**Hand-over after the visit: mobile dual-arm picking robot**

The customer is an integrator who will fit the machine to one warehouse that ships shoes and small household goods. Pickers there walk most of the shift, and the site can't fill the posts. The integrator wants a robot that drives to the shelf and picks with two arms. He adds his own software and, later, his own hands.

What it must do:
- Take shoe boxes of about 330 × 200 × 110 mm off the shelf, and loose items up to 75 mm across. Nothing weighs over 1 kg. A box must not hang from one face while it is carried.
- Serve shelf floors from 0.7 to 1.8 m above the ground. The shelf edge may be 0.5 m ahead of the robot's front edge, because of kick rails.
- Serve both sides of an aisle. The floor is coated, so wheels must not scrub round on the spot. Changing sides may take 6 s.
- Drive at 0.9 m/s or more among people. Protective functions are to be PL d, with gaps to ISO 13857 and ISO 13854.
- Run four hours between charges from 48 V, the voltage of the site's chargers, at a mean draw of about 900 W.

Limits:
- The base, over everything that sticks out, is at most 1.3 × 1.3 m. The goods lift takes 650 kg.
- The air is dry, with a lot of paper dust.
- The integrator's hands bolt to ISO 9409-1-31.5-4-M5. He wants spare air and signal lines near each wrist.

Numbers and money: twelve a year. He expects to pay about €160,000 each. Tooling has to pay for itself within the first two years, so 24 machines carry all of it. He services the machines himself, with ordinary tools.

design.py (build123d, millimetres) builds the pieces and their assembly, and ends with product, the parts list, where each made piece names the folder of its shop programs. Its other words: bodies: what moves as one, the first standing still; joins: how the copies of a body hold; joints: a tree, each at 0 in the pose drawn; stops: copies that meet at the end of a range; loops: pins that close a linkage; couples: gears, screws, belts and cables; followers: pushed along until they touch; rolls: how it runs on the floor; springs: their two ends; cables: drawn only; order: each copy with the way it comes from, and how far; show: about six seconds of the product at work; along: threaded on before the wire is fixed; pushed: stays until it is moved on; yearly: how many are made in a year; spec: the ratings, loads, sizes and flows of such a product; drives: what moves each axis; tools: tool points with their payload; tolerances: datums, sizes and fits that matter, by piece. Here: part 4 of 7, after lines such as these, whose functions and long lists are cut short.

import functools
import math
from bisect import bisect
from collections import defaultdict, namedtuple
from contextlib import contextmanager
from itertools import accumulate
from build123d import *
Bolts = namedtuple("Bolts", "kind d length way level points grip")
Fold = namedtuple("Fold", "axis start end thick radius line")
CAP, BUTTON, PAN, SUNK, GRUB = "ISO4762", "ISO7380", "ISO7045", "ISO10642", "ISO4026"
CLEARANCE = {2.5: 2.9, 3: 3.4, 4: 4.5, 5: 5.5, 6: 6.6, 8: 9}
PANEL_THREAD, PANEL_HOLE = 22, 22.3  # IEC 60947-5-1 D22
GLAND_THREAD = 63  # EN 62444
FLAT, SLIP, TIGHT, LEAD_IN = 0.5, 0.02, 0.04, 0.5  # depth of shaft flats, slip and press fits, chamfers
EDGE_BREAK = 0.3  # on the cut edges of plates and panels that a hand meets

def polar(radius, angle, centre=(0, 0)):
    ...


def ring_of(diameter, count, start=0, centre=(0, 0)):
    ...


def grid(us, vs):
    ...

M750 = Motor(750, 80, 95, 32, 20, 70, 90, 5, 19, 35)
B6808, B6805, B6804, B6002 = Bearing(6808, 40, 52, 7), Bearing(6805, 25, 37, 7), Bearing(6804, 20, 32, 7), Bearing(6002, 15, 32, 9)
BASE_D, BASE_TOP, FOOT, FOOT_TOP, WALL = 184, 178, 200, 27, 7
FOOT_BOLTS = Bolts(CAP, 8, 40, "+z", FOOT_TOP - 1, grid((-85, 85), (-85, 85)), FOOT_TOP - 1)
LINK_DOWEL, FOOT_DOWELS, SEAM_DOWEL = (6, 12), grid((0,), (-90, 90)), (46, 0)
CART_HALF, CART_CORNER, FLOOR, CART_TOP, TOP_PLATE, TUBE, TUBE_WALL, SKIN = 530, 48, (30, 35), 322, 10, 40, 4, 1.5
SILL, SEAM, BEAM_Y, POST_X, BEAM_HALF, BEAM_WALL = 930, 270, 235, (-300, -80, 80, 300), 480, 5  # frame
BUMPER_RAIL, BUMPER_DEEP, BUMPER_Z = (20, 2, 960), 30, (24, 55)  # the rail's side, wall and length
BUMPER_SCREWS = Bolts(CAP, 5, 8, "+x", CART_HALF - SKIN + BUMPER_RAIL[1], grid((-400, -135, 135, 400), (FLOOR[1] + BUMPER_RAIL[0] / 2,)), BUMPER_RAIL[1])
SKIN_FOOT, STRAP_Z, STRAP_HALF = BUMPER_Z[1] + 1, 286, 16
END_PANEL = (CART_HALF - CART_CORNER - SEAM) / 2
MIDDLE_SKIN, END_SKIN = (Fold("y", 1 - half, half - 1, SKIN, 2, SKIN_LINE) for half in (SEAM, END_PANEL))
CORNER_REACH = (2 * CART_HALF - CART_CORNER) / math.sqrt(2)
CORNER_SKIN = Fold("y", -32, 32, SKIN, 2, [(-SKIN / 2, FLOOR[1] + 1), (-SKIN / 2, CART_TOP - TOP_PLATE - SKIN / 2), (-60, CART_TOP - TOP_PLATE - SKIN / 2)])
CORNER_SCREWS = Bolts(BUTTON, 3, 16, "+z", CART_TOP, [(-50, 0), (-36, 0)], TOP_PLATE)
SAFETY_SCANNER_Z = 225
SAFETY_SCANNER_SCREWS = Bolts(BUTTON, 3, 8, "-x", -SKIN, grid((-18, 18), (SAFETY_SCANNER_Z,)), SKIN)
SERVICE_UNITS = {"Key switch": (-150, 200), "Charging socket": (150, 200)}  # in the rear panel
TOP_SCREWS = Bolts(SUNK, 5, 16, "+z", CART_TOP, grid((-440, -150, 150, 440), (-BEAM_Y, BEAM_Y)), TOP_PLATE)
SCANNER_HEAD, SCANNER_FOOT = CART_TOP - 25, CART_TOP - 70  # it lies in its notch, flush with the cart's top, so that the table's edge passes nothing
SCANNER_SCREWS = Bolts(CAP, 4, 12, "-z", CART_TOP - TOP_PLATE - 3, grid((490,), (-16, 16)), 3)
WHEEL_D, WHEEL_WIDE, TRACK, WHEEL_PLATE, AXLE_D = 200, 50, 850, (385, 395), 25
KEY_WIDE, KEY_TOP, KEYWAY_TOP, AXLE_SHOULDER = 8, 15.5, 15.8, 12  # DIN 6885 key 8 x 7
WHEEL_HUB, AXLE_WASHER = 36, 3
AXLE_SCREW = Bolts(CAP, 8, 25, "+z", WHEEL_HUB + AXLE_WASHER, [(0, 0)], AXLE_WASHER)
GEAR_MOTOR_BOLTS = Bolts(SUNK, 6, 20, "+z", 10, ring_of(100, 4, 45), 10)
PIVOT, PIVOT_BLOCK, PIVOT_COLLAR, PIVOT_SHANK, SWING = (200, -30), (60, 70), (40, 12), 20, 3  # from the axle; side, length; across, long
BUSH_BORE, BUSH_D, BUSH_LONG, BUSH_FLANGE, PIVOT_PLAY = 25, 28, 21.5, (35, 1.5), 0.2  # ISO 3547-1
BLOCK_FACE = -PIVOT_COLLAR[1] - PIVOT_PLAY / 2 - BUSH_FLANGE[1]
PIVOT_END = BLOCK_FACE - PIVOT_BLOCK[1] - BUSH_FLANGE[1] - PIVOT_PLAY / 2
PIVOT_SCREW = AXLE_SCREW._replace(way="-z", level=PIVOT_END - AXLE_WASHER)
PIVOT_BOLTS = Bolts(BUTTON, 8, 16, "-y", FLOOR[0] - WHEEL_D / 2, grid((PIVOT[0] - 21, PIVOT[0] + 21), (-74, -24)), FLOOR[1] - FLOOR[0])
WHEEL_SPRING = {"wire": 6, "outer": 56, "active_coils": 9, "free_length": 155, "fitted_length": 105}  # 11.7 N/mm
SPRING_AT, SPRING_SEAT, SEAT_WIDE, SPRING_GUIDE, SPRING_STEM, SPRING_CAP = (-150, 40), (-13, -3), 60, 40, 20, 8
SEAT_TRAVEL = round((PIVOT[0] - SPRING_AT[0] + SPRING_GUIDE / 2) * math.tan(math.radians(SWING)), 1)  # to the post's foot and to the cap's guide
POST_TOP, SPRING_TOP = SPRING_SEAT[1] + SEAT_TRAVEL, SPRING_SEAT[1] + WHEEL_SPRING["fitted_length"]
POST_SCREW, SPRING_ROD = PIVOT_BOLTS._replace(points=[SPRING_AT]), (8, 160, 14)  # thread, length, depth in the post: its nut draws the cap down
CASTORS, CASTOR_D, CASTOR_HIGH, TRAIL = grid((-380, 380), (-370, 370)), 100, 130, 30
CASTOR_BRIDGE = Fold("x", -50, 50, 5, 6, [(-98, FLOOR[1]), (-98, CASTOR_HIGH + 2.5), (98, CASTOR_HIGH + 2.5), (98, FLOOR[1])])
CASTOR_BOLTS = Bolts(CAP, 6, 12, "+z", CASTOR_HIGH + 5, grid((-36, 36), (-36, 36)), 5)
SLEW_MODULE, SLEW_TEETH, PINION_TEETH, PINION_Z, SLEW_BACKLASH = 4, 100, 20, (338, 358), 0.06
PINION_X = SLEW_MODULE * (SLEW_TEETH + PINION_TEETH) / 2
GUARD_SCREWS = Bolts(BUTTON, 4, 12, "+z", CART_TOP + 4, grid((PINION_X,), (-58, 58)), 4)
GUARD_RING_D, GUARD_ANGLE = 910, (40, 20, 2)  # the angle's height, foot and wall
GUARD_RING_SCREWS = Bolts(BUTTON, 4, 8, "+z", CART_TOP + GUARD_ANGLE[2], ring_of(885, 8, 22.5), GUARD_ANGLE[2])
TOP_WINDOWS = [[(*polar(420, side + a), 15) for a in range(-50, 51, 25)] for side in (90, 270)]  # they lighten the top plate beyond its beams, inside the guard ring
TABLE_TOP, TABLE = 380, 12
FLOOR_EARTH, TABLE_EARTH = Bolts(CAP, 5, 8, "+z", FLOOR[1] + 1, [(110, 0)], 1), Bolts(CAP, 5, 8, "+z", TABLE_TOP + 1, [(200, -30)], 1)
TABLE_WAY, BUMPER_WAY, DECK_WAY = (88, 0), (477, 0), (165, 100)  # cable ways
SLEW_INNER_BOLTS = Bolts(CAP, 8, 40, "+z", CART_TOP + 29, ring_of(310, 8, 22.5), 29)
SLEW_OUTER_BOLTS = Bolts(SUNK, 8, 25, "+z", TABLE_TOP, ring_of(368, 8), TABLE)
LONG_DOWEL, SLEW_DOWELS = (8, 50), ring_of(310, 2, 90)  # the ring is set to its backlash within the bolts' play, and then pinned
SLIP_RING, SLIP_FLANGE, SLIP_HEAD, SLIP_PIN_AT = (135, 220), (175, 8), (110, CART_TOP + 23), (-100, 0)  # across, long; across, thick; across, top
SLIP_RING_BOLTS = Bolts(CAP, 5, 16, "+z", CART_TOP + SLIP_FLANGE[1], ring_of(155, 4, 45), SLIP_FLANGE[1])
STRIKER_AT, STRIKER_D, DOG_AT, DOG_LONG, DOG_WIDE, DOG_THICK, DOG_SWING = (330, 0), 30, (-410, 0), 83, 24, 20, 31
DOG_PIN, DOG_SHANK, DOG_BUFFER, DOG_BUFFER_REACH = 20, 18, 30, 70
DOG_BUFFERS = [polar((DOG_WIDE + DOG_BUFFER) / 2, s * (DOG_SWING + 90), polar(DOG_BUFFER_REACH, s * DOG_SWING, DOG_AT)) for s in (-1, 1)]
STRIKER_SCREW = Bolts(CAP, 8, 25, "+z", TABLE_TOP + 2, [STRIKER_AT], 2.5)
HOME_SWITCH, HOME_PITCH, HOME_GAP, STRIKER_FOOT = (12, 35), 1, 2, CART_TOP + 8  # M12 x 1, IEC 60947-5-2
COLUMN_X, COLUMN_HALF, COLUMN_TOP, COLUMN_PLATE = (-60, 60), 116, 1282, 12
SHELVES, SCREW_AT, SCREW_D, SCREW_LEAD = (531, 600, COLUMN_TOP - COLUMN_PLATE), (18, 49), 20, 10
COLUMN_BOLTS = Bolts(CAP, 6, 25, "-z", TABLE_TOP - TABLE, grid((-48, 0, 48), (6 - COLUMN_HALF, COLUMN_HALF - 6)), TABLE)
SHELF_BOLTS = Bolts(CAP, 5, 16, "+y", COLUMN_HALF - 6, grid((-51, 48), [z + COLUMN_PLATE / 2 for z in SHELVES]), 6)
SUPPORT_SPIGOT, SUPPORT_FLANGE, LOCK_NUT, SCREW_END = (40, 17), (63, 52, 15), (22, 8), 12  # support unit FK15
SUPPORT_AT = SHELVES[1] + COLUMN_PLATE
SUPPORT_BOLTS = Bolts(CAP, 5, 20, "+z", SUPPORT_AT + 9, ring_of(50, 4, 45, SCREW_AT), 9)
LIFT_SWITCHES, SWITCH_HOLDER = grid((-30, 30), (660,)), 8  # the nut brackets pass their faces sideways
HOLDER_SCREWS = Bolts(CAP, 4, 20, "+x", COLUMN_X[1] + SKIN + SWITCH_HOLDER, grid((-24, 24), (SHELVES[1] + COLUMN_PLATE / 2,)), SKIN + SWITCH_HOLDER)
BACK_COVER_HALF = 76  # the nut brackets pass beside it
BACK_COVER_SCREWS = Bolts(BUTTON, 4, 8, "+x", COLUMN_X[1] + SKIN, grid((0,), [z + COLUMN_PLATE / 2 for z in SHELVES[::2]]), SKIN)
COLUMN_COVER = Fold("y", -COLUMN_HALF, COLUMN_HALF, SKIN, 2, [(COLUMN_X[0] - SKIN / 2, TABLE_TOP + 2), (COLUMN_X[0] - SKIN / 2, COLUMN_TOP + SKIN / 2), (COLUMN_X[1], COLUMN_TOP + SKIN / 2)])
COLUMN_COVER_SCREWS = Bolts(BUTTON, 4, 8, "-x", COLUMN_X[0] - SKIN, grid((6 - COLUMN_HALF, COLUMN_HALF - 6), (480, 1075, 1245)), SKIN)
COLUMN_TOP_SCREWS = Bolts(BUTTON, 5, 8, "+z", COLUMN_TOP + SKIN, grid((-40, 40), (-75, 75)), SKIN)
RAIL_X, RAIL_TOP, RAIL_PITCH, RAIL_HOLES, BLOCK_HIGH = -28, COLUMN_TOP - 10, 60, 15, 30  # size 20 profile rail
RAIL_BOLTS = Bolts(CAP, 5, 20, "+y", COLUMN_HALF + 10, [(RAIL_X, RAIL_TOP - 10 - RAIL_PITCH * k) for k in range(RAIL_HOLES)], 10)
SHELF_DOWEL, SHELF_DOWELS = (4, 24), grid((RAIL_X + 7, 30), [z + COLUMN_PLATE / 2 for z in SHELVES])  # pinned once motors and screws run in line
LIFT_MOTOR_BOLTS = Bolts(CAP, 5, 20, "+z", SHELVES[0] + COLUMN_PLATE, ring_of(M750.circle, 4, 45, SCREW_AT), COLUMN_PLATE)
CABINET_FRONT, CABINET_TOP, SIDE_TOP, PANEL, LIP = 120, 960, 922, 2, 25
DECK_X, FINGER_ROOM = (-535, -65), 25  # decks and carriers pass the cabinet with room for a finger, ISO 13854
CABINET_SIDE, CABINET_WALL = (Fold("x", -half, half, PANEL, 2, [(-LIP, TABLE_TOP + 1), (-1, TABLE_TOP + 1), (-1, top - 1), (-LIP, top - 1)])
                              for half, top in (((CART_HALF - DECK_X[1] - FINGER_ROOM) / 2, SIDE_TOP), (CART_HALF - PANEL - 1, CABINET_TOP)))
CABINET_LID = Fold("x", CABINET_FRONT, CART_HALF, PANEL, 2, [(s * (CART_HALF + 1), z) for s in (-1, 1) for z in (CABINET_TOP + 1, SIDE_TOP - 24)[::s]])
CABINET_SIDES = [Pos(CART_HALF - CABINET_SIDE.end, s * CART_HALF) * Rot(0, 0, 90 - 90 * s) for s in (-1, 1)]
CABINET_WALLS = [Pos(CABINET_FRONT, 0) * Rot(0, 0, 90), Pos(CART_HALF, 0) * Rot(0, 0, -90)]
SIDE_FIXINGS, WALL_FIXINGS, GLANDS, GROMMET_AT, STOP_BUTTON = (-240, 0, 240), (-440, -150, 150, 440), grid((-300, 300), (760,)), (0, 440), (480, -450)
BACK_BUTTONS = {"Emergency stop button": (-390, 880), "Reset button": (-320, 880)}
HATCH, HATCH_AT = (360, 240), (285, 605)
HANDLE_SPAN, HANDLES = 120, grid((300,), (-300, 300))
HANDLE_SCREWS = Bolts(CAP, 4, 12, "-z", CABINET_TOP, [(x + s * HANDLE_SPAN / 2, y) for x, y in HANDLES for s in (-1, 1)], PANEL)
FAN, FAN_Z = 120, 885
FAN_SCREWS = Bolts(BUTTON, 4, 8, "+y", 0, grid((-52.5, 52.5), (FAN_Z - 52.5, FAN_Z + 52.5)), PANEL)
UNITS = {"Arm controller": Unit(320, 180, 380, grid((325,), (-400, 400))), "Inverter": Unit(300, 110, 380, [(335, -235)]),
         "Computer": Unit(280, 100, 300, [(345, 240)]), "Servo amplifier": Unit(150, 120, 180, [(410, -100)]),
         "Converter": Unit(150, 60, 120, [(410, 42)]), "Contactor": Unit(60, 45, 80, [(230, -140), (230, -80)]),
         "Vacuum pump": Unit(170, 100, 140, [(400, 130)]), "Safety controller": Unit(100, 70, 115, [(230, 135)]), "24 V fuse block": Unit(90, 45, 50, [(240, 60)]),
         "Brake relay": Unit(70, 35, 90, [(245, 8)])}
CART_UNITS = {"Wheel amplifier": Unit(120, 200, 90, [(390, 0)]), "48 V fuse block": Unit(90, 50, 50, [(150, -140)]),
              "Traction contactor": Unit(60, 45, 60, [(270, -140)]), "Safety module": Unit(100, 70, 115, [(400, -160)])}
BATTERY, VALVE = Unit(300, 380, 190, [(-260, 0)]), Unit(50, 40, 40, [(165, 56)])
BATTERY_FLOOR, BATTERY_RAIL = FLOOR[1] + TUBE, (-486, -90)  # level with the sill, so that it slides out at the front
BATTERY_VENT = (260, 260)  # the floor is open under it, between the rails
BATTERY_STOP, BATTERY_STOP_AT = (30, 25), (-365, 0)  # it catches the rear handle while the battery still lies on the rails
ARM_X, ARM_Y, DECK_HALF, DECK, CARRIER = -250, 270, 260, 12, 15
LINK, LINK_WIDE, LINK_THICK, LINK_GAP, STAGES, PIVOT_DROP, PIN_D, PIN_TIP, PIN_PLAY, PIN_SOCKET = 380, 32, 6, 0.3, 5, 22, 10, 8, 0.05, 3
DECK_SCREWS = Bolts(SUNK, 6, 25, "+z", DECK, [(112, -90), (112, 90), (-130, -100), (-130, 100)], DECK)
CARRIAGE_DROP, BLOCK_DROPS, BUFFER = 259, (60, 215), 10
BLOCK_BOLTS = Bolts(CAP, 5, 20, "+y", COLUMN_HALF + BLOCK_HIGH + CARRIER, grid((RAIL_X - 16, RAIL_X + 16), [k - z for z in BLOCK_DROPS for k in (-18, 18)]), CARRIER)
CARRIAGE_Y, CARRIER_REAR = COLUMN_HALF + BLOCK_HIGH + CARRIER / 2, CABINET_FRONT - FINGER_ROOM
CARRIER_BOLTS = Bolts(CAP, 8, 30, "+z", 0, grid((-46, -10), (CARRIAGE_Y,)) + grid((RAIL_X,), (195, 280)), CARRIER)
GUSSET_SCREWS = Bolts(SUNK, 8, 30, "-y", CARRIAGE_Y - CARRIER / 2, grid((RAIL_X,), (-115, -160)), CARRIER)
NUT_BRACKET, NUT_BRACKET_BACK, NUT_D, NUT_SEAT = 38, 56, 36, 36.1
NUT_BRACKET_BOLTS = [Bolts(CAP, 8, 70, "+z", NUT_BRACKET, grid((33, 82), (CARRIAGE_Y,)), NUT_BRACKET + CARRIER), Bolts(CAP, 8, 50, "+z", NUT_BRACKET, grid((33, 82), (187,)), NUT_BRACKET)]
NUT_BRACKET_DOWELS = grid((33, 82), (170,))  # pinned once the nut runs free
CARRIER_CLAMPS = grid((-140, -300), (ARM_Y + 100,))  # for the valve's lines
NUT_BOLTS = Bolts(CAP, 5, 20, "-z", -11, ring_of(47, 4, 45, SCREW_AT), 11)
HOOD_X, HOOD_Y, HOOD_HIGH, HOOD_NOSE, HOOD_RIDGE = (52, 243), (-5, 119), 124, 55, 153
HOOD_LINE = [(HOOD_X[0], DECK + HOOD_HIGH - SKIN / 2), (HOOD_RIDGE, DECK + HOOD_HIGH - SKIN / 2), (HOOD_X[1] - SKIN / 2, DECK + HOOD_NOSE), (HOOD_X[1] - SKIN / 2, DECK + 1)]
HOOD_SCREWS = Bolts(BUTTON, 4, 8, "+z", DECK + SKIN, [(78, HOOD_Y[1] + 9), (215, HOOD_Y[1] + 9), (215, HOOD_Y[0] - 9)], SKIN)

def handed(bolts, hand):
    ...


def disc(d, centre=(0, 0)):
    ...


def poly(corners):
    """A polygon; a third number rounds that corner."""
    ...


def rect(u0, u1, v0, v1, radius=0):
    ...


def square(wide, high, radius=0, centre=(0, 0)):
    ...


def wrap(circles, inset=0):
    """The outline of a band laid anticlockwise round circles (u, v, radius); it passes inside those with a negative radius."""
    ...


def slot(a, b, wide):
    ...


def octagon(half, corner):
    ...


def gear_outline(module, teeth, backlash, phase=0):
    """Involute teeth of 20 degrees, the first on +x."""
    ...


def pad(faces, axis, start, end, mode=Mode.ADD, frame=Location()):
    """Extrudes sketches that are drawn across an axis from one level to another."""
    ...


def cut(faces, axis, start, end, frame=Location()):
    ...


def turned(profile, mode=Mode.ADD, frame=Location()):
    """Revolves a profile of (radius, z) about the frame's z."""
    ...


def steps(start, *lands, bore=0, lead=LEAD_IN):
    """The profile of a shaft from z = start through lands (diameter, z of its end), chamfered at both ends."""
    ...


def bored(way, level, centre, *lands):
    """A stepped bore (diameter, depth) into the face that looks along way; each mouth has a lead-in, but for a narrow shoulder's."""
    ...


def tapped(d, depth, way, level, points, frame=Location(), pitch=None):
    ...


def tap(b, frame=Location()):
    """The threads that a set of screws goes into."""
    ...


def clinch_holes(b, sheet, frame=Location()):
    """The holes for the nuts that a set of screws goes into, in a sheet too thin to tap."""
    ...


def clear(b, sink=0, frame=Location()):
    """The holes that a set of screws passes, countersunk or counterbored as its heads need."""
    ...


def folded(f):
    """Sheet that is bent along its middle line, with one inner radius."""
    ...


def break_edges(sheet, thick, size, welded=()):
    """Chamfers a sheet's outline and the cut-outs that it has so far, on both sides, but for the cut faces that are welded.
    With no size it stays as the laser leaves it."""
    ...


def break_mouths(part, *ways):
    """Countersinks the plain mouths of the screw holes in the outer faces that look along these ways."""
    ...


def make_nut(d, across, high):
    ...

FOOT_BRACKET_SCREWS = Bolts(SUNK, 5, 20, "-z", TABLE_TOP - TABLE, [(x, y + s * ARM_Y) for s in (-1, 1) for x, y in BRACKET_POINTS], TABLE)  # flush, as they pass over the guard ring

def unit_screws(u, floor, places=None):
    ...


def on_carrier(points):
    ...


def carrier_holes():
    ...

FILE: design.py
def make_carrier():
    """It reaches from under the arm to the carriage"""
    edge = COLUMN_HALF + BLOCK_HIGH
    with BuildPart() as part:
        pad(poly([(ARM_X - 128, edge, 8), (CARRIER_REAR, edge, 4), (CARRIER_REAR, 230, 20), (-100, ARM_Y + 116, 20), (ARM_X - 128, ARM_Y + 116, 8)]), "z", -CARRIER, 0)
        for screws in (CARRIER_BOLTS, NUT_BRACKET_BOLTS[0]):
            clear(screws)
        tapped(4, CARRIER, "+z", 0, CARRIER_CLAMPS)
        tapped(DECK_SCREWS.d, CARRIER, "+z", 0, on_carrier(DECK_SCREWS.points))
        tapped(FOOT_BOLTS.d, CARRIER, "+z", 0, on_carrier(FOOT_BOLTS.points) + NUT_BRACKET_BOLTS[1].points)
        cut([disc(LINK_DOWEL[0], p) for p in on_carrier(FOOT_DOWELS)] + [disc(LONG_DOWEL[0], p) for p in NUT_BRACKET_DOWELS], "z", -CARRIER, 0)
        carrier_holes()
    return part.part


def make_nut_bracket():
    """It reaches from the carrier round the column's rear edge to the ball nut, and is turned over for the other side"""
    with BuildPart() as part:
        pad(poly([(-14, 12, 10), (NUT_BRACKET_BACK, 12, 4), (NUT_BRACKET_BACK, 80, 4), (CARRIER_REAR, 80, 10), (CARRIER_REAR, 200, 6), (20, 200, 6),
                  (20, 121, 6), (65, 121, 5), (65, 100, 5), (20, 100, 10), (-14, 84, 10)]), "z", 0, NUT_BRACKET)
        cut([disc(NUT_SEAT, SCREW_AT), *(disc(LONG_DOWEL[0], p) for p in NUT_BRACKET_DOWELS)], "z", 0, NUT_BRACKET)
        for way, level in (("-z", 0), ("+z", NUT_BRACKET)):
            tapped(NUT_BOLTS.d, 11, way, level, NUT_BOLTS.points)
        for screws in NUT_BRACKET_BOLTS:
            clear(screws)
    return part.part


def make_gusset():
    root = CARRIAGE_Y + CARRIER / 2
    with BuildPart() as part:
        pad(poly([(root, -175), (root + 26, -175, 6), (295, -42, 6), (295, -CARRIER), (root, -CARRIER)]), "x", RAIL_X - CARRIER / 2, RAIL_X + CARRIER / 2)
        for screws in (CARRIER_BOLTS, GUSSET_SCREWS):
            tap(screws)
        carrier_holes()
    return part.part


def make_carriage_plate():
    edge = COLUMN_HALF + BLOCK_HIGH
    with BuildPart() as part:
        pad(poly([(RAIL_X - 30, -CARRIAGE_DROP, 4), (RAIL_X + 30, -CARRIAGE_DROP, 4), (CARRIER_REAR, -50, 10), (CARRIER_REAR, -CARRIER), (RAIL_X - 30, -CARRIER)]), "y", edge, edge + CARRIER)
        for screws in (BLOCK_BOLTS, GUSSET_SCREWS, GUSSET_SCREWS._replace(way="+y", level=edge + CARRIER)):
            clear(screws)
        for screws in (CARRIER_BOLTS, NUT_BRACKET_BOLTS[0]):
            tap(screws)
        carrier_holes()
    return part.part


def hood_roof(hand):
    return Fold("y", *sorted((hand * (HOOD_Y[0] + SKIN), hand * (HOOD_Y[1] - SKIN))), SKIN, 2, HOOD_LINE)


def hood_side(hand, outer):
    y, s = HOOD_Y[outer], 1 if outer else -1
    return Fold("x", HOOD_X[0] if outer else FOOT / 2 + 4, HOOD_X[1], SKIN, SKIN,
                [(hand * (y - s * SKIN / 2), DECK + HOOD_HIGH), (hand * (y - s * SKIN / 2), DECK + SKIN / 2), (hand * (y + s * 16), DECK + SKIN / 2)])


def make_hood_roof(hand):
    with BuildPart() as part:
        folded(hood_roof(hand))
        cut(disc(BASE_D + 6), "z", 0, BASE_TOP)
    return part.part


def make_hood_side(hand, outer):
    with BuildPart() as part:
        folded(hood_side(hand, outer))
        cut(poly([(HOOD_RIDGE, DECK + HOOD_HIGH), (HOOD_X[1], DECK + HOOD_NOSE + 0.4), (HOOD_X[1], DECK + HOOD_HIGH)]), "y", -200, 200)
        clear(handed(HOOD_SCREWS, hand))
    return part.part


# ---- Column
def shelf_holes(hand):
    cut([disc(SHELF_DOWEL[0], p) for p in SHELF_DOWELS], "y", hand * (COLUMN_HALF - SHELF_DOWEL[1] - 1), hand * COLUMN_HALF)


def make_column_side(hand, edge=EDGE_BREAK):
    inside = hand * (COLUMN_HALF - COLUMN_PLATE)
    with BuildPart() as part:
        pad(poly([(COLUMN_X[0], TABLE_TOP), (COLUMN_X[1], TABLE_TOP), (COLUMN_X[1], COLUMN_TOP), (COLUMN_X[0], COLUMN_TOP, 3)]), "y", inside, hand * COLUMN_HALF)
        break_edges(part, COLUMN_PLATE, edge)
        clear(handed(SHELF_BOLTS, hand), 6)
        shelf_holes(hand)
        for screws in (handed(RAIL_BOLTS, hand), COLUMN_BOLTS, COLUMN_COVER_SCREWS):
            tap(screws)
    return part.part


SHELF_BORES = (M750.pilot + SLIP, SUPPORT_SPIGOT[0] + SLIP, B6002.seat)  # the top bearing floats in its bore

def make_shelf(k):
    half, top = COLUMN_HALF - COLUMN_PLATE, SHELVES[k] + COLUMN_PLATE
    with BuildPart() as part:
        pad(rect(COLUMN_X[0] + 2, COLUMN_X[1], -half, half), "z", SHELVES[k], top)
        for hand in (1, -1):
            bored("+z", top, (SCREW_AT[0], hand * SCREW_AT[1]), (SHELF_BORES[k], COLUMN_PLATE))
            tap(handed(SHELF_BOLTS, hand))
            shelf_holes(hand)
            if k == 0:
                clear(handed(LIFT_MOTOR_BOLTS, hand))
            if k == 1:
                tap(handed(SUPPORT_BOLTS, hand))
        for screws in (BACK_COVER_SCREWS, HOLDER_SCREWS, COLUMN_TOP_SCREWS):
            tap(screws)
    return part.part


def make_back_cover(edge=EDGE_BREAK):
    with BuildPart() as part:
        pad(rect(-BACK_COVER_HALF, BACK_COVER_HALF, SHELVES[0], COLUMN_TOP, 3), "x", COLUMN_X[1], BACK_COVER_SCREWS.level)
        break_edges(part, SKIN, edge)
        cut([disc(HOME_SWITCH[0] + 2, p) for p in LIFT_SWITCHES], "x", COLUMN_X[1], BACK_COVER_SCREWS.level)
        clear(BACK_COVER_SCREWS)
        clear(HOLDER_SCREWS)
    return part.part


def make_switch_holder():
    y, z = LIFT_SWITCHES[1]
    with BuildPart() as part:
        pad(rect(-y - 15, y + 15, SHELVES[1] - 4, z + 15, 5), "x", BACK_COVER_SCREWS.level, HOLDER_SCREWS.level)
        tapped(HOME_SWITCH[0], SWITCH_HOLDER, "+x", HOLDER_SCREWS.level, LIFT_SWITCHES, pitch=HOME_PITCH)
        clear(HOLDER_SCREWS)
    return part.part


def make_column_cover(edge=EDGE_BREAK):
    with BuildPart() as part:
        folded(COLUMN_COVER)
        break_edges(part, SKIN, edge)
        clear(COLUMN_COVER_SCREWS)
        clear(COLUMN_TOP_SCREWS)
    return part.part


def rail_section(play=0):
    half = [(10 + play, 0), (10 + play, 6), (7 + play, 9), (7 + play, 11 - play), (10 + play, 14 - play), (10 + play, 18 + play)]
    return poly([(RAIL_X + s * u, COLUMN_HALF + v) for s in (1, -1) for u, v in half[::s]])


def make_rail():
    with BuildPart() as part:
        pad(rail_section(), "z", TABLE_TOP + 10, RAIL_TOP)
        clear(RAIL_BOLTS, 9)
    return part.part


def make_rail_block():
    top = COLUMN_HALF + BLOCK_HIGH
    with BuildPart() as part:
        pad(rect(RAIL_X - 22, RAIL_X + 22, COLUMN_HALF + 4, top), "z", -37, 37)
        cut(rail_section(0.03), "z", -37, 37)
        cut([disc(5, p) for p in grid((RAIL_X - 16, RAIL_X + 16), (-18, 18))], "y", top - 8, top)
    return part.part


def make_ball_screw():
    with BuildPart() as part:
        turned(steps(SHELVES[0] + M750.reach + 2, (SCREW_END, LOCK_NUT_AT - 0.5), (B6002.bore, SUPPORT_AT + SUPPORT_FLANGE[2]), (SCREW_D, SHELVES[2]), (B6002.journal, SHELVES[2] + 10)))
    return part.part


LOCK_NUT_AT = SUPPORT_AT - SUPPORT_SPIGOT[1] - LOCK_NUT[1]


def support_core(play):
    return steps(SUPPORT_AT - SUPPORT_SPIGOT[1], (20 + play, SUPPORT_AT - 10 - play), (24 + play, SUPPORT_AT + 8 + play), (20 + play, SUPPORT_AT + SUPPORT_FLANGE[2]), bore=0 if play else B6002.bore, lead=0)


def make_screw_support():
    d, across, high = SUPPORT_FLANGE
    with BuildPart() as part:
        pad(disc(d) & square(across, across), "z", SUPPORT_AT, SUPPORT_AT + high)
        pad(disc(SUPPORT_SPIGOT[0]), "z", SUPPORT_AT - SUPPORT_SPIGOT[1], SUPPORT_AT)
        turned(support_core(0.06), Mode.SUBTRACT)
        clear(SUPPORT_BOLTS, high, Pos(*SCREW_AT).inverse())
    return part.part


def make_support_rings():
    with BuildPart() as part:
        turned(support_core(0))
    return part.part


def make_lock_nut():
    with BuildPart() as part:
        pad(octagon(LOCK_NUT[0] / 2, 2) - disc(B6002.bore), "z", LOCK_NUT_AT, LOCK_NUT_AT + LOCK_NUT[1])
    return part.part


def make_home_switch():
    """Its face is at z = 0."""
    with BuildPart() as part:
        turned(steps(-HOME_SWITCH[1], (HOME_SWITCH[0], 0)))
    return part.part


def make_ball_nut():
    with BuildPart() as part:
        turned(steps(NUT_BOLTS.level, (58, 0), (NUT_D, 30), bore=SCREW_D + 0.06))
        clear(NUT_BOLTS, frame=Pos(*SCREW_AT).inverse())
    return part.part


def make_shaft_coupling():
    with BuildPart() as part:
        turned(steps(-18, (40, -4), (34, 6), (40, 20)))
        turned(steps(-18, (M750.shaft - SLIP, 1), (SCREW_END, 20), lead=0), Mode.SUBTRACT)
    return part.part


# ---- Table and cabinet
def fixings(places, along):
    return [tuple((place * Pos(u, -LIP / 2 - 2)).position)[:2] for place in places for u in along]


CABINET_POINTS = fixings(CABINET_SIDES, SIDE_FIXINGS) + fixings(CABINET_WALLS, WALL_FIXINGS)
CABINET_SCREWS = Bolts(CAP, 4, 12, "+z", TABLE_TOP + PANEL, CABINET_POINTS, PANEL)
SIDE_SCREWS, WALL_SCREWS = (CABINET_SCREWS._replace(points=fixings([Pos()], along)) for along in (SIDE_FIXINGS, WALL_FIXINGS))
LID_SCREWS = Bolts(BUTTON, 4, 8, "+z", CABINET_TOP + PANEL, fixings([Pos()], (-480, 0, 480)), PANEL)  # in a wall's frame
SKIRT_SCREW = Bolts(BUTTON, 4, 8, "+y", PANEL, [(0, SIDE_TOP - 14)], PANEL)  # in a side's frame
LID_FIXINGS = [(LID_SCREWS, place) for place in CABINET_WALLS] + [(SKIRT_SCREW, place) for place in CABINET_SIDES]
HATCH_CENTRE = (HATCH_AT[0] - CABINET_SIDES[1].position.X, HATCH_AT[1])  # in the right side's frame
HATCH_SCREWS = Bolts(BUTTON, 4, 8, "+y", SKIN, grid(*((middle - size / 2 + 10, middle + size / 2 - 10) for middle, size in zip(HATCH_CENTRE, HATCH))), SKIN)


def make_table(edge=EDGE_BREAK):
    under = TABLE_TOP - TABLE
    with BuildPart() as part:
        pad(rect(DECK_X[0] - 3, CART_HALF + 3, -CART_HALF - 3, CART_HALF + 3, 5), "z", under, TABLE_TOP)
        opening = [(SCREW_AT[0] - 43, 92), (SCREW_AT[0] + 43, 92), (SCREW_AT[0] + 43, 30), (TABLE_WAY[0] + 28, 30)]  # the cables' way, and room to lower a lift motor
        cut(poly([(x, s * y, 12) for s in (-1, 1) for x, y in opening[::-s]]), "z", under, TABLE_TOP)
        break_edges(part, TABLE, edge)
        cut([disc(DOG_SHANK, STRIKER_AT), disc(LONG_DOWEL[0], SLIP_PIN_AT)], "z", under, TABLE_TOP)
        for screws in (SLEW_OUTER_BOLTS, COLUMN_BOLTS, FOOT_BRACKET_SCREWS):
            clear(screws)
        tap(CABINET_SCREWS)
        tapped(5, TABLE, "+z", TABLE_TOP, [p for u in UNITS.values() for p in unit_screws(u, TABLE_TOP).points])
        tapped(TABLE_EARTH.d, TABLE, "+z", TABLE_TOP, TABLE_EARTH.points)
        break_mouths(part, "+z", "-z")
    return part.part


def driver_holes(screws):
    """In a wall's upper lip, over the screws of its foot."""
    cut([disc(9, p) for p in screws.points], "z", SIDE_TOP - PANEL, CABINET_TOP)


def make_cabinet_side(hatch, edge=EDGE_BREAK):
    with BuildPart() as part:
        folded(CABINET_SIDE)
        if hatch:
            cut(square(HATCH[0] - 40, HATCH[1] - 20, 8, HATCH_CENTRE), "y", -PANEL, 0)
        break_edges(part, PANEL, edge)
        clear(SIDE_SCREWS)
        driver_holes(SIDE_SCREWS)
        clinch_holes(SKIRT_SCREW, PANEL)
        if hatch:
            clinch_holes(HATCH_SCREWS, PANEL)
    return part.part


def make_hatch(edge=EDGE_BREAK):
    with BuildPart() as part:
        pad(square(*HATCH, 4, HATCH_CENTRE), "y", 0, SKIN)
        break_edges(part, SKIN, edge)
        clear(HATCH_SCREWS)
    return part.part


def bow(span, high, thick):
    """The outline of a handle that stands on v = 0."""
    outer, inner = (poly([(-half, 0), (half, 0), (half, top, r), (-half, top, r)]) for half, top, r in (((span + thick) / 2, high, thick + 6), ((span - thick) / 2, high - thick, 6)))
    return outer - inner


def make_handle():
    with BuildPart() as part:
        pad(bow(HANDLE_SPAN, 36, 8), "y", -4, 4)
        cut([disc(HANDLE_SCREWS.d, p) for p in ring_of(HANDLE_SPAN, 2)], "z", 0, 12)
    return part.part


def make_cabinet_wall(front, edge=EDGE_BREAK):
    with BuildPart() as part:
        folded(CABINET_WALL)
        cut([square(2 * LIP + 2, 16, 0, p) for p in grid((-CART_HALF, CART_HALF), (TABLE_TOP, SIDE_TOP))], "y", -LIP, 0)
        vents = [slot((x - 60, z), (x + 60, z), 8) for x in (-380, -190, 190, 380) for z in range(440, 541, 20)]  # air comes in low
        vents += [slot((-38, FAN_Z + z), (38, FAN_Z + z), 6) for z in range(-45, 46, 9)]  # and leaves by the fan, behind slots to ISO 13857
        if not front:
            cut(vents, "y", -PANEL, 0)
        break_edges(part, PANEL, edge)
        clear(WALL_SCREWS)
        driver_holes(WALL_SCREWS)
        clinch_holes(LID_SCREWS, PANEL)
        if front:
            cut([disc(60, GROMMET_AT), *(disc(GLAND_THREAD + 0.5, p) for p in GLANDS)], "y", -PANEL, 0)
        else:
            clear(FAN_SCREWS)
            cut([disc(PANEL_HOLE, p) for p in BACK_BUTTONS.values()], "y", -PANEL, 0)
    return part.part


def make_cabinet_lid(edge=EDGE_BREAK):
    with BuildPart() as part:
        folded(CABINET_LID)
        break_edges(part, PANEL, edge)
        cut(disc(PANEL_HOLE, STOP_BUTTON), "z", CABINET_TOP, CABINET_TOP + PANEL)
        clear(HANDLE_SCREWS)
        for screws, place in LID_FIXINGS:
            clear(screws, frame=place)
    return part.part


def make_unit(u):
    with BuildPart() as part:
        pad(square(u.long, u.wide, 4), "z", 0, u.high)
        pad(square(u.long + 30, u.wide - 10, 3), "z", 0, 3)
        cut([square(12, u.wide / 2, 2, (x * u.long / 4, 0)) for x in (-1, 1)], "z", u.high - 6, u.high)  # sockets
        clear(unit_screws(u, 0, [(0, 0)]))
    return part.part


def make_battery():
    """Its rear handle folds down to pass the stop; it is drawn upright and fixed"""
    with BuildPart() as part:
        add(make_unit(BATTERY))
        pad(Pos(-BATTERY.long / 2, 0) * Rot(0, 0, 90) * bow(220, 50, 14), "z", 90, 104)
        pad(Pos(0, BATTERY.high) * bow(HANDLE_SPAN, 38, 10), "x", BATTERY.long / 2 - 20, BATTERY.long / 2 - 10)
    return part.part


PANEL_DEPTH = 40
PANEL_HEADS = {"Emergency stop button": [(15, 10), (10, 10), (10, 18), (20, 18), (20, 30, 8), (0, 30)], "Key switch": [(15, 6), (9, 8), (9, 14), (0, 14)],
               "Charging socket": [(15, 3), (11, 3), (11, 12), (9, 12), (9, 2), (0, 2)], "Reset button": [(15, 10), (11.5, 10), (11.5, 9), (0, 9)]}


def make_panel_unit(name):
    with BuildPart() as part:
        turned([(0, -PANEL_DEPTH), (10, -PANEL_DEPTH), (10, -12), (PANEL_THREAD / 2, -12), (PANEL_THREAD / 2, 0), (15, 0), *PANEL_HEADS[name]])
    return part.part


def make_fan():
    centre = (0, FAN_Z)
    with BuildPart() as part:
        pad(square(FAN, FAN, 6, centre) - disc(FAN - 6, centre), "y", -PANEL - 25, -PANEL)
        pad([square(FAN - 2, 5, 0, centre), square(5, FAN - 2, 0, centre)], "y", -PANEL - 4, -PANEL - 1)
        pad(disc(44, centre), "y", -PANEL - 24, -PANEL - 1)
        pad([slot(polar(22, a, centre), polar(43, a + 20, centre), 18) for a in range(0, 360, 72)], "y", -PANEL - 16, -PANEL - 13)  # flat blades
        cut([disc(FAN_SCREWS.d, p) for p in FAN_SCREWS.points], "y", -PANEL - 10, -PANEL)
    return part.part


def make_earth_lug():
    with BuildPart() as part:
        pad(wrap([(0, 0, 5), (11, 0, 2.5)]) - disc(5.3), "z", 0, 1)
        pad(disc(5, (0, 2.8)), "x", 8, 16)
    return part.part


def make_grommet(hole, wall):
    lip = 0.8 if hole < 20 else 2
    with BuildPart() as part:
        turned(steps(-wall - 3, (hole + lip, -wall), (hole, 0), (hole + 6, 3), bore=0.8 * hole - 2))
    return part.part


def make_cable_gland():
    with BuildPart() as part:
        turned(steps(-14, (GLAND_THREAD, 0), (74, 6), (68, 22), bore=44, lead=1))
    return part.part


def make_board(size, mounts):
    with BuildPart() as part:
        pad(square(*size), "z", 0, 1.6)
        cut([disc(3.2, p) for p in mounts], "z", 0, 1.6)
    return part.part


# ---- Cart
QUARTERS = [Rot(0, 0, 180 + 90 * k) for k in range(4)]
END_PLACES = [q * Pos(0, s * (SEAM + END_PANEL)) for q in QUARTERS for s in (-1, 1)]
CORNERS = [q * Rot(0, 0, 45) * Pos(CORNER_REACH, 0) for q in QUARTERS]
AXLES = [Location(Plane((0, s * WHEEL_PLATE[0], WHEEL_D / 2), (-s, 0, 0), (0, s, 0))) for s in (-1, 1)]  # y up, z outward
TURN_MOTOR_AT = Pos(PINION_X, 0, CART_TOP - TOP_PLATE)
GEAR_MOTOR_PILOT, GEAR_MOTOR_REACH = 70, 45


def skin_screws(fold):
    along = (34 - fold.end, fold.end - 34)
    return [Bolts(BUTTON, 4, 8, "+z", CART_TOP + SKIN, grid((CART_HALF - 34,), along), SKIN), Bolts(BUTTON, 4, 8, "+x", CART_HALF, grid(along, (SKIN_FOOT + 8,)), SKIN)]


STRAP_SCREWS = Bolts(BUTTON, 4, 8, "+x", CART_HALF, grid((-STRAP_HALF, STRAP_HALF), (STRAP_Z,)), SKIN)


def strap_screws(fold, hands):
    """Beside a seam, into the strap that lies behind it."""
    return STRAP_SCREWS._replace(points=[(s * (fold.end + 1 - STRAP_HALF), STRAP_Z) for s in hands])


def make_seam_strap():
    with BuildPart() as part:
        pad(square(2 * STRAP_HALF + 20, 20, 3, (0, STRAP_Z)), "x", CART_HALF - 2 * SKIN, CART_HALF - SKIN)
        clinch_holes(STRAP_SCREWS, SKIN)
    return part.part


SKIN_PLACES = [(MIDDLE_SKIN, place) for place in QUARTERS] + [(END_SKIN, place) for place in END_PLACES]


def make_skin(fold, notch=False, service=False, seams=(-1, 1), edge=EDGE_BREAK):
    with BuildPart() as part:
        folded(fold)
        if notch:
            cut(rect(-32, 32, SCANNER_FOOT - 4, CART_TOP + 5), "x", CART_HALF - 50, CART_HALF)
        break_edges(part, SKIN, edge)
        for screws in (*skin_screws(fold), strap_screws(fold, seams)):
            clear(screws)
        if service:
            cut([disc(PANEL_HOLE, p) for p in SERVICE_UNITS.values()], "x", CART_HALF - SKIN, CART_HALF)
    return part.part


def make_corner_panel(edge=EDGE_BREAK):
    with BuildPart() as part:
        folded(CORNER_SKIN)
        cut([square(14, 24, 0, (y, CART_TOP - 8)) for y in (-32, 32)], "x", -70, 0)
        break_edges(part, SKIN, edge)
        cut(disc(12.3, (0, SAFETY_SCANNER_Z)), "x", -SKIN, 0)
        clear(SAFETY_SCANNER_SCREWS)
        clinch_holes(CORNER_SCREWS, SKIN)
    return part.part


def make_floor(edge=EDGE_BREAK):
    with BuildPart() as part:
        pad(octagon(CART_HALF, CART_CORNER), "z", *FLOOR)
        cut([disc(170, p) for p in CASTORS] + [square(WHEEL_D - 20, WHEEL_WIDE + 38, 4, (0, s * (TRACK / 2 + 16))) for s in (1, -1)], "z", *FLOOR)
        cut(square(*BATTERY_VENT, 20, BATTERY.at[0]), "z", *FLOOR)
        break_edges(part, FLOOR[1] - FLOOR[0], edge)
        cut(disc(12, BUMPER_WAY), "z", *FLOOR)
        for unit in CART_UNITS.values():
            tap(unit_screws(unit, FLOOR[1]))
        tap(FLOOR_EARTH)
        for axle in AXLES:
            clear(PIVOT_BOLTS, frame=axle)
            clear(POST_SCREW, frame=axle)
        break_mouths(part, "-z")
    return part.part


def box_tube(axis, start, end, centre=(0, 0), wall=TUBE_WALL):
    """EN 10210."""
    pad(square(TUBE, TUBE, 1.5 * wall, centre), axis, start, end)
    cut(square(TUBE - 2 * wall, TUBE - 2 * wall, wall / 2, centre), axis, start, end)


SILL_AT, BEAM_Z = (CART_HALF - SKIN - TUBE / 2, FLOOR[1] + TUBE / 2), CART_TOP - TOP_PLATE - TUBE / 2


def make_sill():
    with BuildPart() as part:
        box_tube("y", -SILL / 2, SILL / 2, SILL_AT)
        tap(skin_screws(MIDDLE_SKIN)[1])
        tap(BUMPER_SCREWS)
        for s in (-1, 1):
            tap(skin_screws(END_SKIN)[1], Pos(0, s * (SEAM + END_PANEL)))
    return part.part


def make_post():
    with BuildPart() as part:
        box_tube("z", FLOOR[1], BEAM_Z - TUBE / 2)
    return part.part


def make_beam():
    with BuildPart() as part:
        box_tube("x", -BEAM_HALF, BEAM_HALF, (0, BEAM_Z), BEAM_WALL)
        tap(TOP_SCREWS, Pos(0, BEAM_Y))
    return part.part


BATTERY_SCREWS = unit_screws(BATTERY, BATTERY_FLOOR)
BATTERY_RAIL_Y = BATTERY_SCREWS.points[-1][1]


def make_battery_rail():
    with BuildPart() as part:
        box_tube("x", *BATTERY_RAIL, (0, SILL_AT[1]), BEAM_WALL)
        tap(BATTERY_SCREWS, Pos(0, BATTERY_RAIL_Y))
    return part.part


def make_top_plate():
    under = CART_TOP - TOP_PLATE
    with BuildPart() as part:
        pad(octagon(CART_HALF - 20, 16), "z", under, CART_TOP)
        cut([disc(SLIP_RING[0] + 0.5), disc(GEAR_MOTOR_PILOT + 0.3, (PINION_X, 0)), *map(poly, TOP_WINDOWS)], "z", under, CART_TOP)
        clear(TOP_SCREWS)
        clear(GEAR_MOTOR_BOLTS, frame=TURN_MOTOR_AT)
        tap(SLEW_INNER_BOLTS)
        cut([disc(LONG_DOWEL[0], p) for p in SLEW_DOWELS] + [disc(DOG_SHANK, p) for p in (DOG_AT, *DOG_BUFFERS)], "z", under, CART_TOP)
        tapped(HOME_SWITCH[0], TOP_PLATE, "+z", CART_TOP, [STRIKER_AT], pitch=HOME_PITCH)
        tapped(8, TOP_PLATE, "+z", CART_TOP, [BATTERY_STOP_AT])
        tap(GUARD_SCREWS)
        for screws in (SLIP_RING_BOLTS, GUARD_RING_SCREWS):
            tapped(screws.d, TOP_PLATE, "+z", CART_TOP, screws.points)
        tap(SCANNER_SCREWS, QUARTERS[0])
        for fold, place in SKIN_PLACES:
            tapped(4, TOP_PLATE, "+z", CART_TOP, skin_screws(fold)[0].points, place)
        for place in CORNERS:
            clear(CORNER_SCREWS, frame=place)
    return part.part


def make_dog():
    with BuildPart() as part:
        pad([disc(DOG_PIN + 16), slot((0, 0), (DOG_LONG, 0), DOG_WIDE)], "z", 0, DOG_THICK)
        cut(disc(DOG_PIN), "z", 0, DOG_THICK)
    return part.part


def make_dog_pin():
    with BuildPart() as part:
        turned(steps(-TOP_PLATE, (DOG_SHANK + TIGHT, 0), (DOG_PIN - PIN_PLAY, DOG_THICK + 1), (DOG_PIN + 8, DOG_THICK + 5)))
    return part.part


def make_striker():
    with BuildPart() as part:
        turned(steps(STRIKER_FOOT, (STRIKER_D, TABLE_TOP - TABLE), (DOG_SHANK - SLIP, STRIKER_SCREW.level - STRIKER_SCREW.grip)))
        tap(STRIKER_SCREW, Pos(*STRIKER_AT).inverse())
    return part.part


def make_battery_stop():
    with BuildPart() as part:
        turned(steps(-TOP_PLATE + 1, (8, 0), BATTERY_STOP))
    return part.part


def make_wheel_plate():
    corner, tail = GEAR_MOTOR_PILOT / 2 + 1, SPRING_AT[0] - SEAT_WIDE / 2
    with BuildPart() as part:
        pad(wrap([(*PIVOT, 30), (corner, corner, 12), (-corner, corner, 12), (tail + 8, sum(SPRING_SEAT) / 2, 16), (-corner, -corner, 12)]), "z", 0, GEAR_MOTOR_BOLTS.grip)
        cut([disc(GEAR_MOTOR_PILOT + 0.3), disc(PIVOT_SHANK + 0.2, PIVOT)], "z", 0, GEAR_MOTOR_BOLTS.grip)
        clear(GEAR_MOTOR_BOLTS)
    return part.part


def make_pivot_pin():
    with BuildPart() as part:
        turned(steps(GEAR_MOTOR_BOLTS.grip + 5, (PIVOT_SHANK, 0), (PIVOT_COLLAR[0], -PIVOT_COLLAR[1]), (BUSH_BORE - PIN_PLAY, PIVOT_END)))
        tap(PIVOT_SCREW)
    return part.part


def make_pivot_block():
    (side, long), foot = PIVOT_BLOCK, PIVOT_BOLTS.level + PIVOT_BOLTS.grip
    with BuildPart() as part:
        pad(square(side, side, 0, (PIVOT[0], foot + side / 2)), "z", BLOCK_FACE - long, BLOCK_FACE)
        for way, level in (("+z", BLOCK_FACE), ("-z", BLOCK_FACE - long)):
            bored(way, level, PIVOT, (BUSH_D, long))
        tap(PIVOT_BOLTS)
    return part.part


def make_flanged_bush(bore, od, long, flange):
    """The underside of its flange is at z = 0."""
    with BuildPart() as part:
        turned(steps(flange[1] - long, (od, 0), flange, bore=bore, lead=0))
    return part.part


def make_spring_seat():
    with BuildPart() as part:
        pad(square(SEAT_WIDE, SEAT_WIDE, 0, SPRING_AT), "y", *SPRING_SEAT)
        cut(disc(SPRING_STEM + 8, SPRING_AT), "y", *SPRING_SEAT)
    return part.part

def make_spring_post():
    foot, (thread, _, deep) = POST_SCREW.level + POST_SCREW.grip, SPRING_ROD
    with BuildPart() as part:
        turned(steps(foot, (SPRING_GUIDE, SPRING_SEAT[0] - SEAT_TRAVEL), (SPRING_STEM, POST_TOP)))
        for way, level in (("-z", foot), ("+z", POST_TOP)):
            tapped(thread, deep + 2, way, level, [(0, 0)])
    return part.part


def make_spring_cap():
    with BuildPart() as part:
        turned(steps(POST_TOP, (SPRING_GUIDE, SPRING_TOP), (SEAT_WIDE, SPRING_TOP + SPRING_CAP), bore=CLEARANCE[SPRING_ROD[0]]))
    return part.part


def make_wheel_spring():
    with BuildPart() as part:
        pad(disc(WHEEL_SPRING["outer"]) - disc(WHEEL_SPRING["outer"] - 2 * WHEEL_SPRING["wire"]), "z", 0, WHEEL_SPRING["fitted_length"])
    return part.part


def make_spring_nut():
    with BuildPart() as part:
        add(make_nut(SPRING_ROD[0], 13, 6.8))
        turned(steps(6, (12, 9.2), bore=SPRING_ROD[0]))
    return part.part


def make_spring_rod():
    with BuildPart() as part:
        turned(steps(-SPRING_ROD[1], (SPRING_ROD[0], 0)))
    return part.part


def make_castor_bridge():
    with BuildPart() as part:
        folded(CASTOR_BRIDGE)
        clear(CASTOR_BOLTS)
    return part.part


PINION_HUB, PINION_SCREW = 50, Bolts(GRUB, 6, 8, "+x", KEY_TOP + 8, [(0, PINION_Z[0] - 7)], 0)  # it bears on the key


def keyed_bore(start, end):
    cut([disc(AXLE_D), rect(0, KEYWAY_TOP, -KEY_WIDE / 2, KEY_WIDE / 2)], "z", start, end)


def make_pinion():
    with BuildPart() as part:
        pad(gear_outline(SLEW_MODULE, PINION_TEETH, SLEW_BACKLASH), "z", *PINION_Z)
        pad(disc(PINION_HUB), "z", CART_TOP + 2, PINION_Z[0])
        keyed_bore(CART_TOP, PINION_Z[1])
        cut(disc(PINION_SCREW.d, PINION_SCREW.points[0]), "x", 0, PINION_HUB)
    return part.part


def make_pinion_guard():
    """It keeps fingers out of the mesh, and ends 4 mm from the table and from the ring's teeth"""
    centre, tip = (PINION_X, 0), SLEW_MODULE * (PINION_TEETH + 2)
    with BuildPart() as part:
        pad(disc(tip + 14, centre), "z", CART_TOP, TABLE_TOP - TABLE - 4)
        pad(slot(*GUARD_SCREWS.points, 18), "z", CART_TOP, GUARD_SCREWS.level)
        cut([disc(tip + 6, centre), disc(SLEW_MODULE * (SLEW_TEETH + 2) + 8)], "z", CART_TOP, TABLE_TOP)
        clear(GUARD_SCREWS)
    return part.part


def guard_section():
    """An extruded angle, from its heel inward and up."""
    high, foot, wall = GUARD_ANGLE
    return [(0, 0), (foot, 0), (foot, wall), (wall, wall), (wall, high - EDGE_BREAK), (wall - EDGE_BREAK, high), (EDGE_BREAK, high), (0, high - EDGE_BREAK)]


def make_guard_ring():
    """It fences in striker, dog and pinion, and ends 6 mm under the table (ISO 13857). The ends of the rolled angle butt between two screws"""
    with BuildPart() as part:
        turned([(GUARD_RING_D / 2 - u, CART_TOP + v) for u, v in guard_section()])
        clear(GUARD_RING_SCREWS)
    return part.part


def slip_ring_core(play):
    """The rotor's drum between its two journals; rings, brushes and bearings are left out"""
    foot, top = CART_TOP - SLIP_RING[1] + 6, SLIP_RING_BOLTS.level + 1
    return steps(foot - play, (40 + play, foot + 12 - play), (80 + play, CART_TOP - 12 + play), (60 + play, top), lead=0)


def make_slip_ring_stator():
    with BuildPart() as part:
        turned(steps(CART_TOP - SLIP_RING[1], (SLIP_RING[0], CART_TOP), (SLIP_FLANGE[0], SLIP_RING_BOLTS.level), lead=1))
        turned(slip_ring_core(0.06), Mode.SUBTRACT)
        clear(SLIP_RING_BOLTS)
    return part.part


def make_slip_ring_rotor():
    (across, top), (pin, _) = SLIP_HEAD, SLIP_PIN_AT
    with BuildPart() as part:
        turned(slip_ring_core(0))
        pad(disc(across), "z", SLIP_RING_BOLTS.level + 1, top)
        pad(rect(pin - 12, 0, -12, 12, 3), "z", top - 6, top)
        cut(slot((pin - 20, 0), (pin + 3, 0), LONG_DOWEL[0] + 0.5), "z", top - 6, top)
    return part.part


def make_slewing_ring(outer):
    race, z = 170, CART_TOP + 22
    with BuildPart() as part:
        if outer:
            pad(gear_outline(SLEW_MODULE, SLEW_TEETH, SLEW_BACKLASH), "z", PINION_Z[0] - 2, TABLE_TOP - TABLE)
            turned([(0, CART_TOP), (race + 0.03, CART_TOP), (race + 0.03, z - 5), (race + 5.03, z), (race + 0.03, z + 5), (race + 0.03, TABLE_TOP), (0, TABLE_TOP)], Mode.SUBTRACT)
            cut([disc(8, p) for p in SLEW_OUTER_BOLTS.points], "z", TABLE_TOP - TABLE - 16, TABLE_TOP)
        else:
            turned([(140, CART_TOP), (race, CART_TOP), (race, z - 5), (race + 5, z), (race, z + 5), (race, CART_TOP + 38), (140, CART_TOP + 38)])
            clear(SLEW_INNER_BOLTS, 10)
            cut([disc(LONG_DOWEL[0], p) for p in SLEW_DOWELS], "z", CART_TOP, TABLE_TOP)
    return part.part


def make_gear_motor():
    with BuildPart() as part:
        pad(octagon(45, 8), "z", -95, 0)
        pad(octagon(30, 10), "z", -215, -95)
        pad(disc(GEAR_MOTOR_PILOT), "z", 0, 6)
        turned(steps(6, (AXLE_D + 10.06, -50), (AXLE_D + 20, -60.2), lead=0), Mode.SUBTRACT)
        cut([disc(GEAR_MOTOR_BOLTS.d, p) for p in GEAR_MOTOR_BOLTS.points], "z", -13, 0)
    return part.part


def make_gear_motor_shaft():
    with BuildPart() as part:
        turned(steps(-60.1, (AXLE_D + 19, -50.1), (AXLE_D + 10, AXLE_SHOULDER), (AXLE_D - SLIP, GEAR_MOTOR_REACH)))
        pad(slot((0, AXLE_SHOULDER + 4.5), (0, GEAR_MOTOR_REACH - 5), KEY_WIDE - SLIP), "x", AXLE_D / 3, KEY_TOP)
        cut(disc(AXLE_SCREW.d), "z", GEAR_MOTOR_REACH - 19, GEAR_MOTOR_REACH)
    return part.part


WHEEL_OUT = TRACK / 2 - WHEEL_WIDE / 2 - WHEEL_PLATE[0]


def make_wheel():
    back = AXLE_SHOULDER - WHEEL_OUT
    with BuildPart() as part:
        turned([(0, back), (26, back), (26, 18), (76, 18), (76, 0), (WHEEL_D / 2, 0, 6), (WHEEL_D / 2, WHEEL_WIDE, 6), (76, WHEEL_WIDE), (76, 32), (26, 32), (26, WHEEL_HUB), (0, WHEEL_HUB)])
        keyed_bore(back, WHEEL_HUB)
    return part.part


def make_castor_plate():
    with BuildPart() as part:
        pad(square(92, 92, 8), "z", CASTOR_HIGH - 8, CASTOR_HIGH)
        turned(steps(CASTOR_HIGH - 8, (30, CASTOR_HIGH - 20), (40, CASTOR_HIGH - 24), lead=0))
        cut([disc(CASTOR_BOLTS.d, p) for p in CASTOR_BOLTS.points], "z", 0, CASTOR_HIGH)
    return part.part


def make_castor_fork():
    under, axle = CASTOR_HIGH - 19.9, (TRAIL, CASTOR_D / 2)
    with BuildPart() as part:
        turned(steps(under, (66, CASTOR_HIGH - 8.1), bore=30.08))
        for s in (1, -1):
            pad(wrap([(*axle, 13), (16, under, 3), (-16, under, 3)]), "y", s * 21, s * 25)
        pad(disc(12, axle), "y", -22, 22)
    return part.part


def make_castor_wheel():
    with BuildPart() as part:
        turned([(6.04, -20.9), (14, -20.9), (14, -17), (CASTOR_D / 2, -17, 6), (CASTOR_D / 2, 17, 6), (14, 17), (14, 20.9), (6.04, 20.9)])
    return part.part


def make_bumper_rail():
    (side, wall, long), back = BUMPER_RAIL, CART_HALF - SKIN
    centre = (back + side / 2, FLOOR[1] + side / 2)
    with BuildPart() as part:
        pad(square(side, side, 0, centre) - square(side - 2 * wall, side - 2 * wall, 0, centre), "y", -long / 2, long / 2)
        clear(BUMPER_SCREWS, side)
    return part.part


def make_bumper():
    inner = CART_HALF - SKIN + BUMPER_RAIL[0]
    with BuildPart() as part:
        pad(square(2 * (inner + BUMPER_DEEP), 2 * (inner + BUMPER_DEEP), 80), "z", *BUMPER_Z)
        fillet(part.edges().filter_by(Axis.Z, reverse=True), 12)
        cut(square(2 * inner, 2 * inner, 80 - BUMPER_DEEP), "z", *BUMPER_Z)
    return part.part


def make_safety_scanner():
    """It hangs on a corner panel, head down, and looks along both sides of the cart."""
    z = SAFETY_SCANNER_Z
    with BuildPart() as part:
        pad(rect(0, 54, -25, 25, 4), "z", z - 20, z + 20)
        turned([(0, z - 20), (21, z - 20), (18, z - 50), (0, z - 50)], frame=Pos(32, 0))
        pad(disc(12, (0, z)), "x", -10, 0)
        cut([disc(SAFETY_SCANNER_SCREWS.d, p) for p in SAFETY_SCANNER_SCREWS.points], "x", 0, 8)
    return part.part


def make_scanner():
    """Its bracket hangs under the top plate."""
    back, under = CART_HALF - 19, CART_TOP - TOP_PLATE
    with BuildPart() as part:
        pad(rect(back, CART_HALF + 24, -29, 29, 5), "z", SCANNER_FOOT, SCANNER_HEAD)
        pad([rect(back - 4, back, SCANNER_FOOT, SCANNER_HEAD - 5), rect(back - 4, back - 1, SCANNER_FOOT, under), rect(back - 31, back - 1, SCANNER_SCREWS.level, under)], "y", -24, 24)
        turned([(0, SCANNER_HEAD), (21, SCANNER_HEAD), (19, CART_TOP), (0, CART_TOP)], frame=Pos(CART_HALF + 2, 0))
        clear(SCANNER_SCREWS)
    return part.part


# ---- Where each copy goes, in the order of assembly
PLACES, BODIES, SCREWS = defaultdict(list), defaultdict(list), {}
JOINS, JOINTS, LOOPS, COUPLES, DRIVES, STOPS, SPRINGS, TOOLS, ORDER = [], [], [], [], [], [], [], [], []
BENCH = [ORDER]
SCREW_NAMES = {CAP: "Cap screw", BUTTON: "Button screw", PAN: "Pan screw", SUNK: "Countersunk screw", GRUB: "Set screw"}
HERE = Location()


def xyz(vector):
    return [round(v, 12) for v in vector]


def step(copies, way=None, travel=60):
    first = way is None or not any("put" in s for s in BENCH[-1])
    BENCH[-1].append({"put": copies} if first else {"put": copies, "from": xyz(way), "travel": travel})


@contextmanager
def aside(name, way, travel):
    """What is put inside is built on the bench, and then goes in as one."""
    BENCH.append([])
    yield
    ORDER.append({"group": name, "steps": BENCH.pop()})
    step(["@" + name], way, travel)


def join(a, b, how="press"):
    JOINS.append([a, b, how])
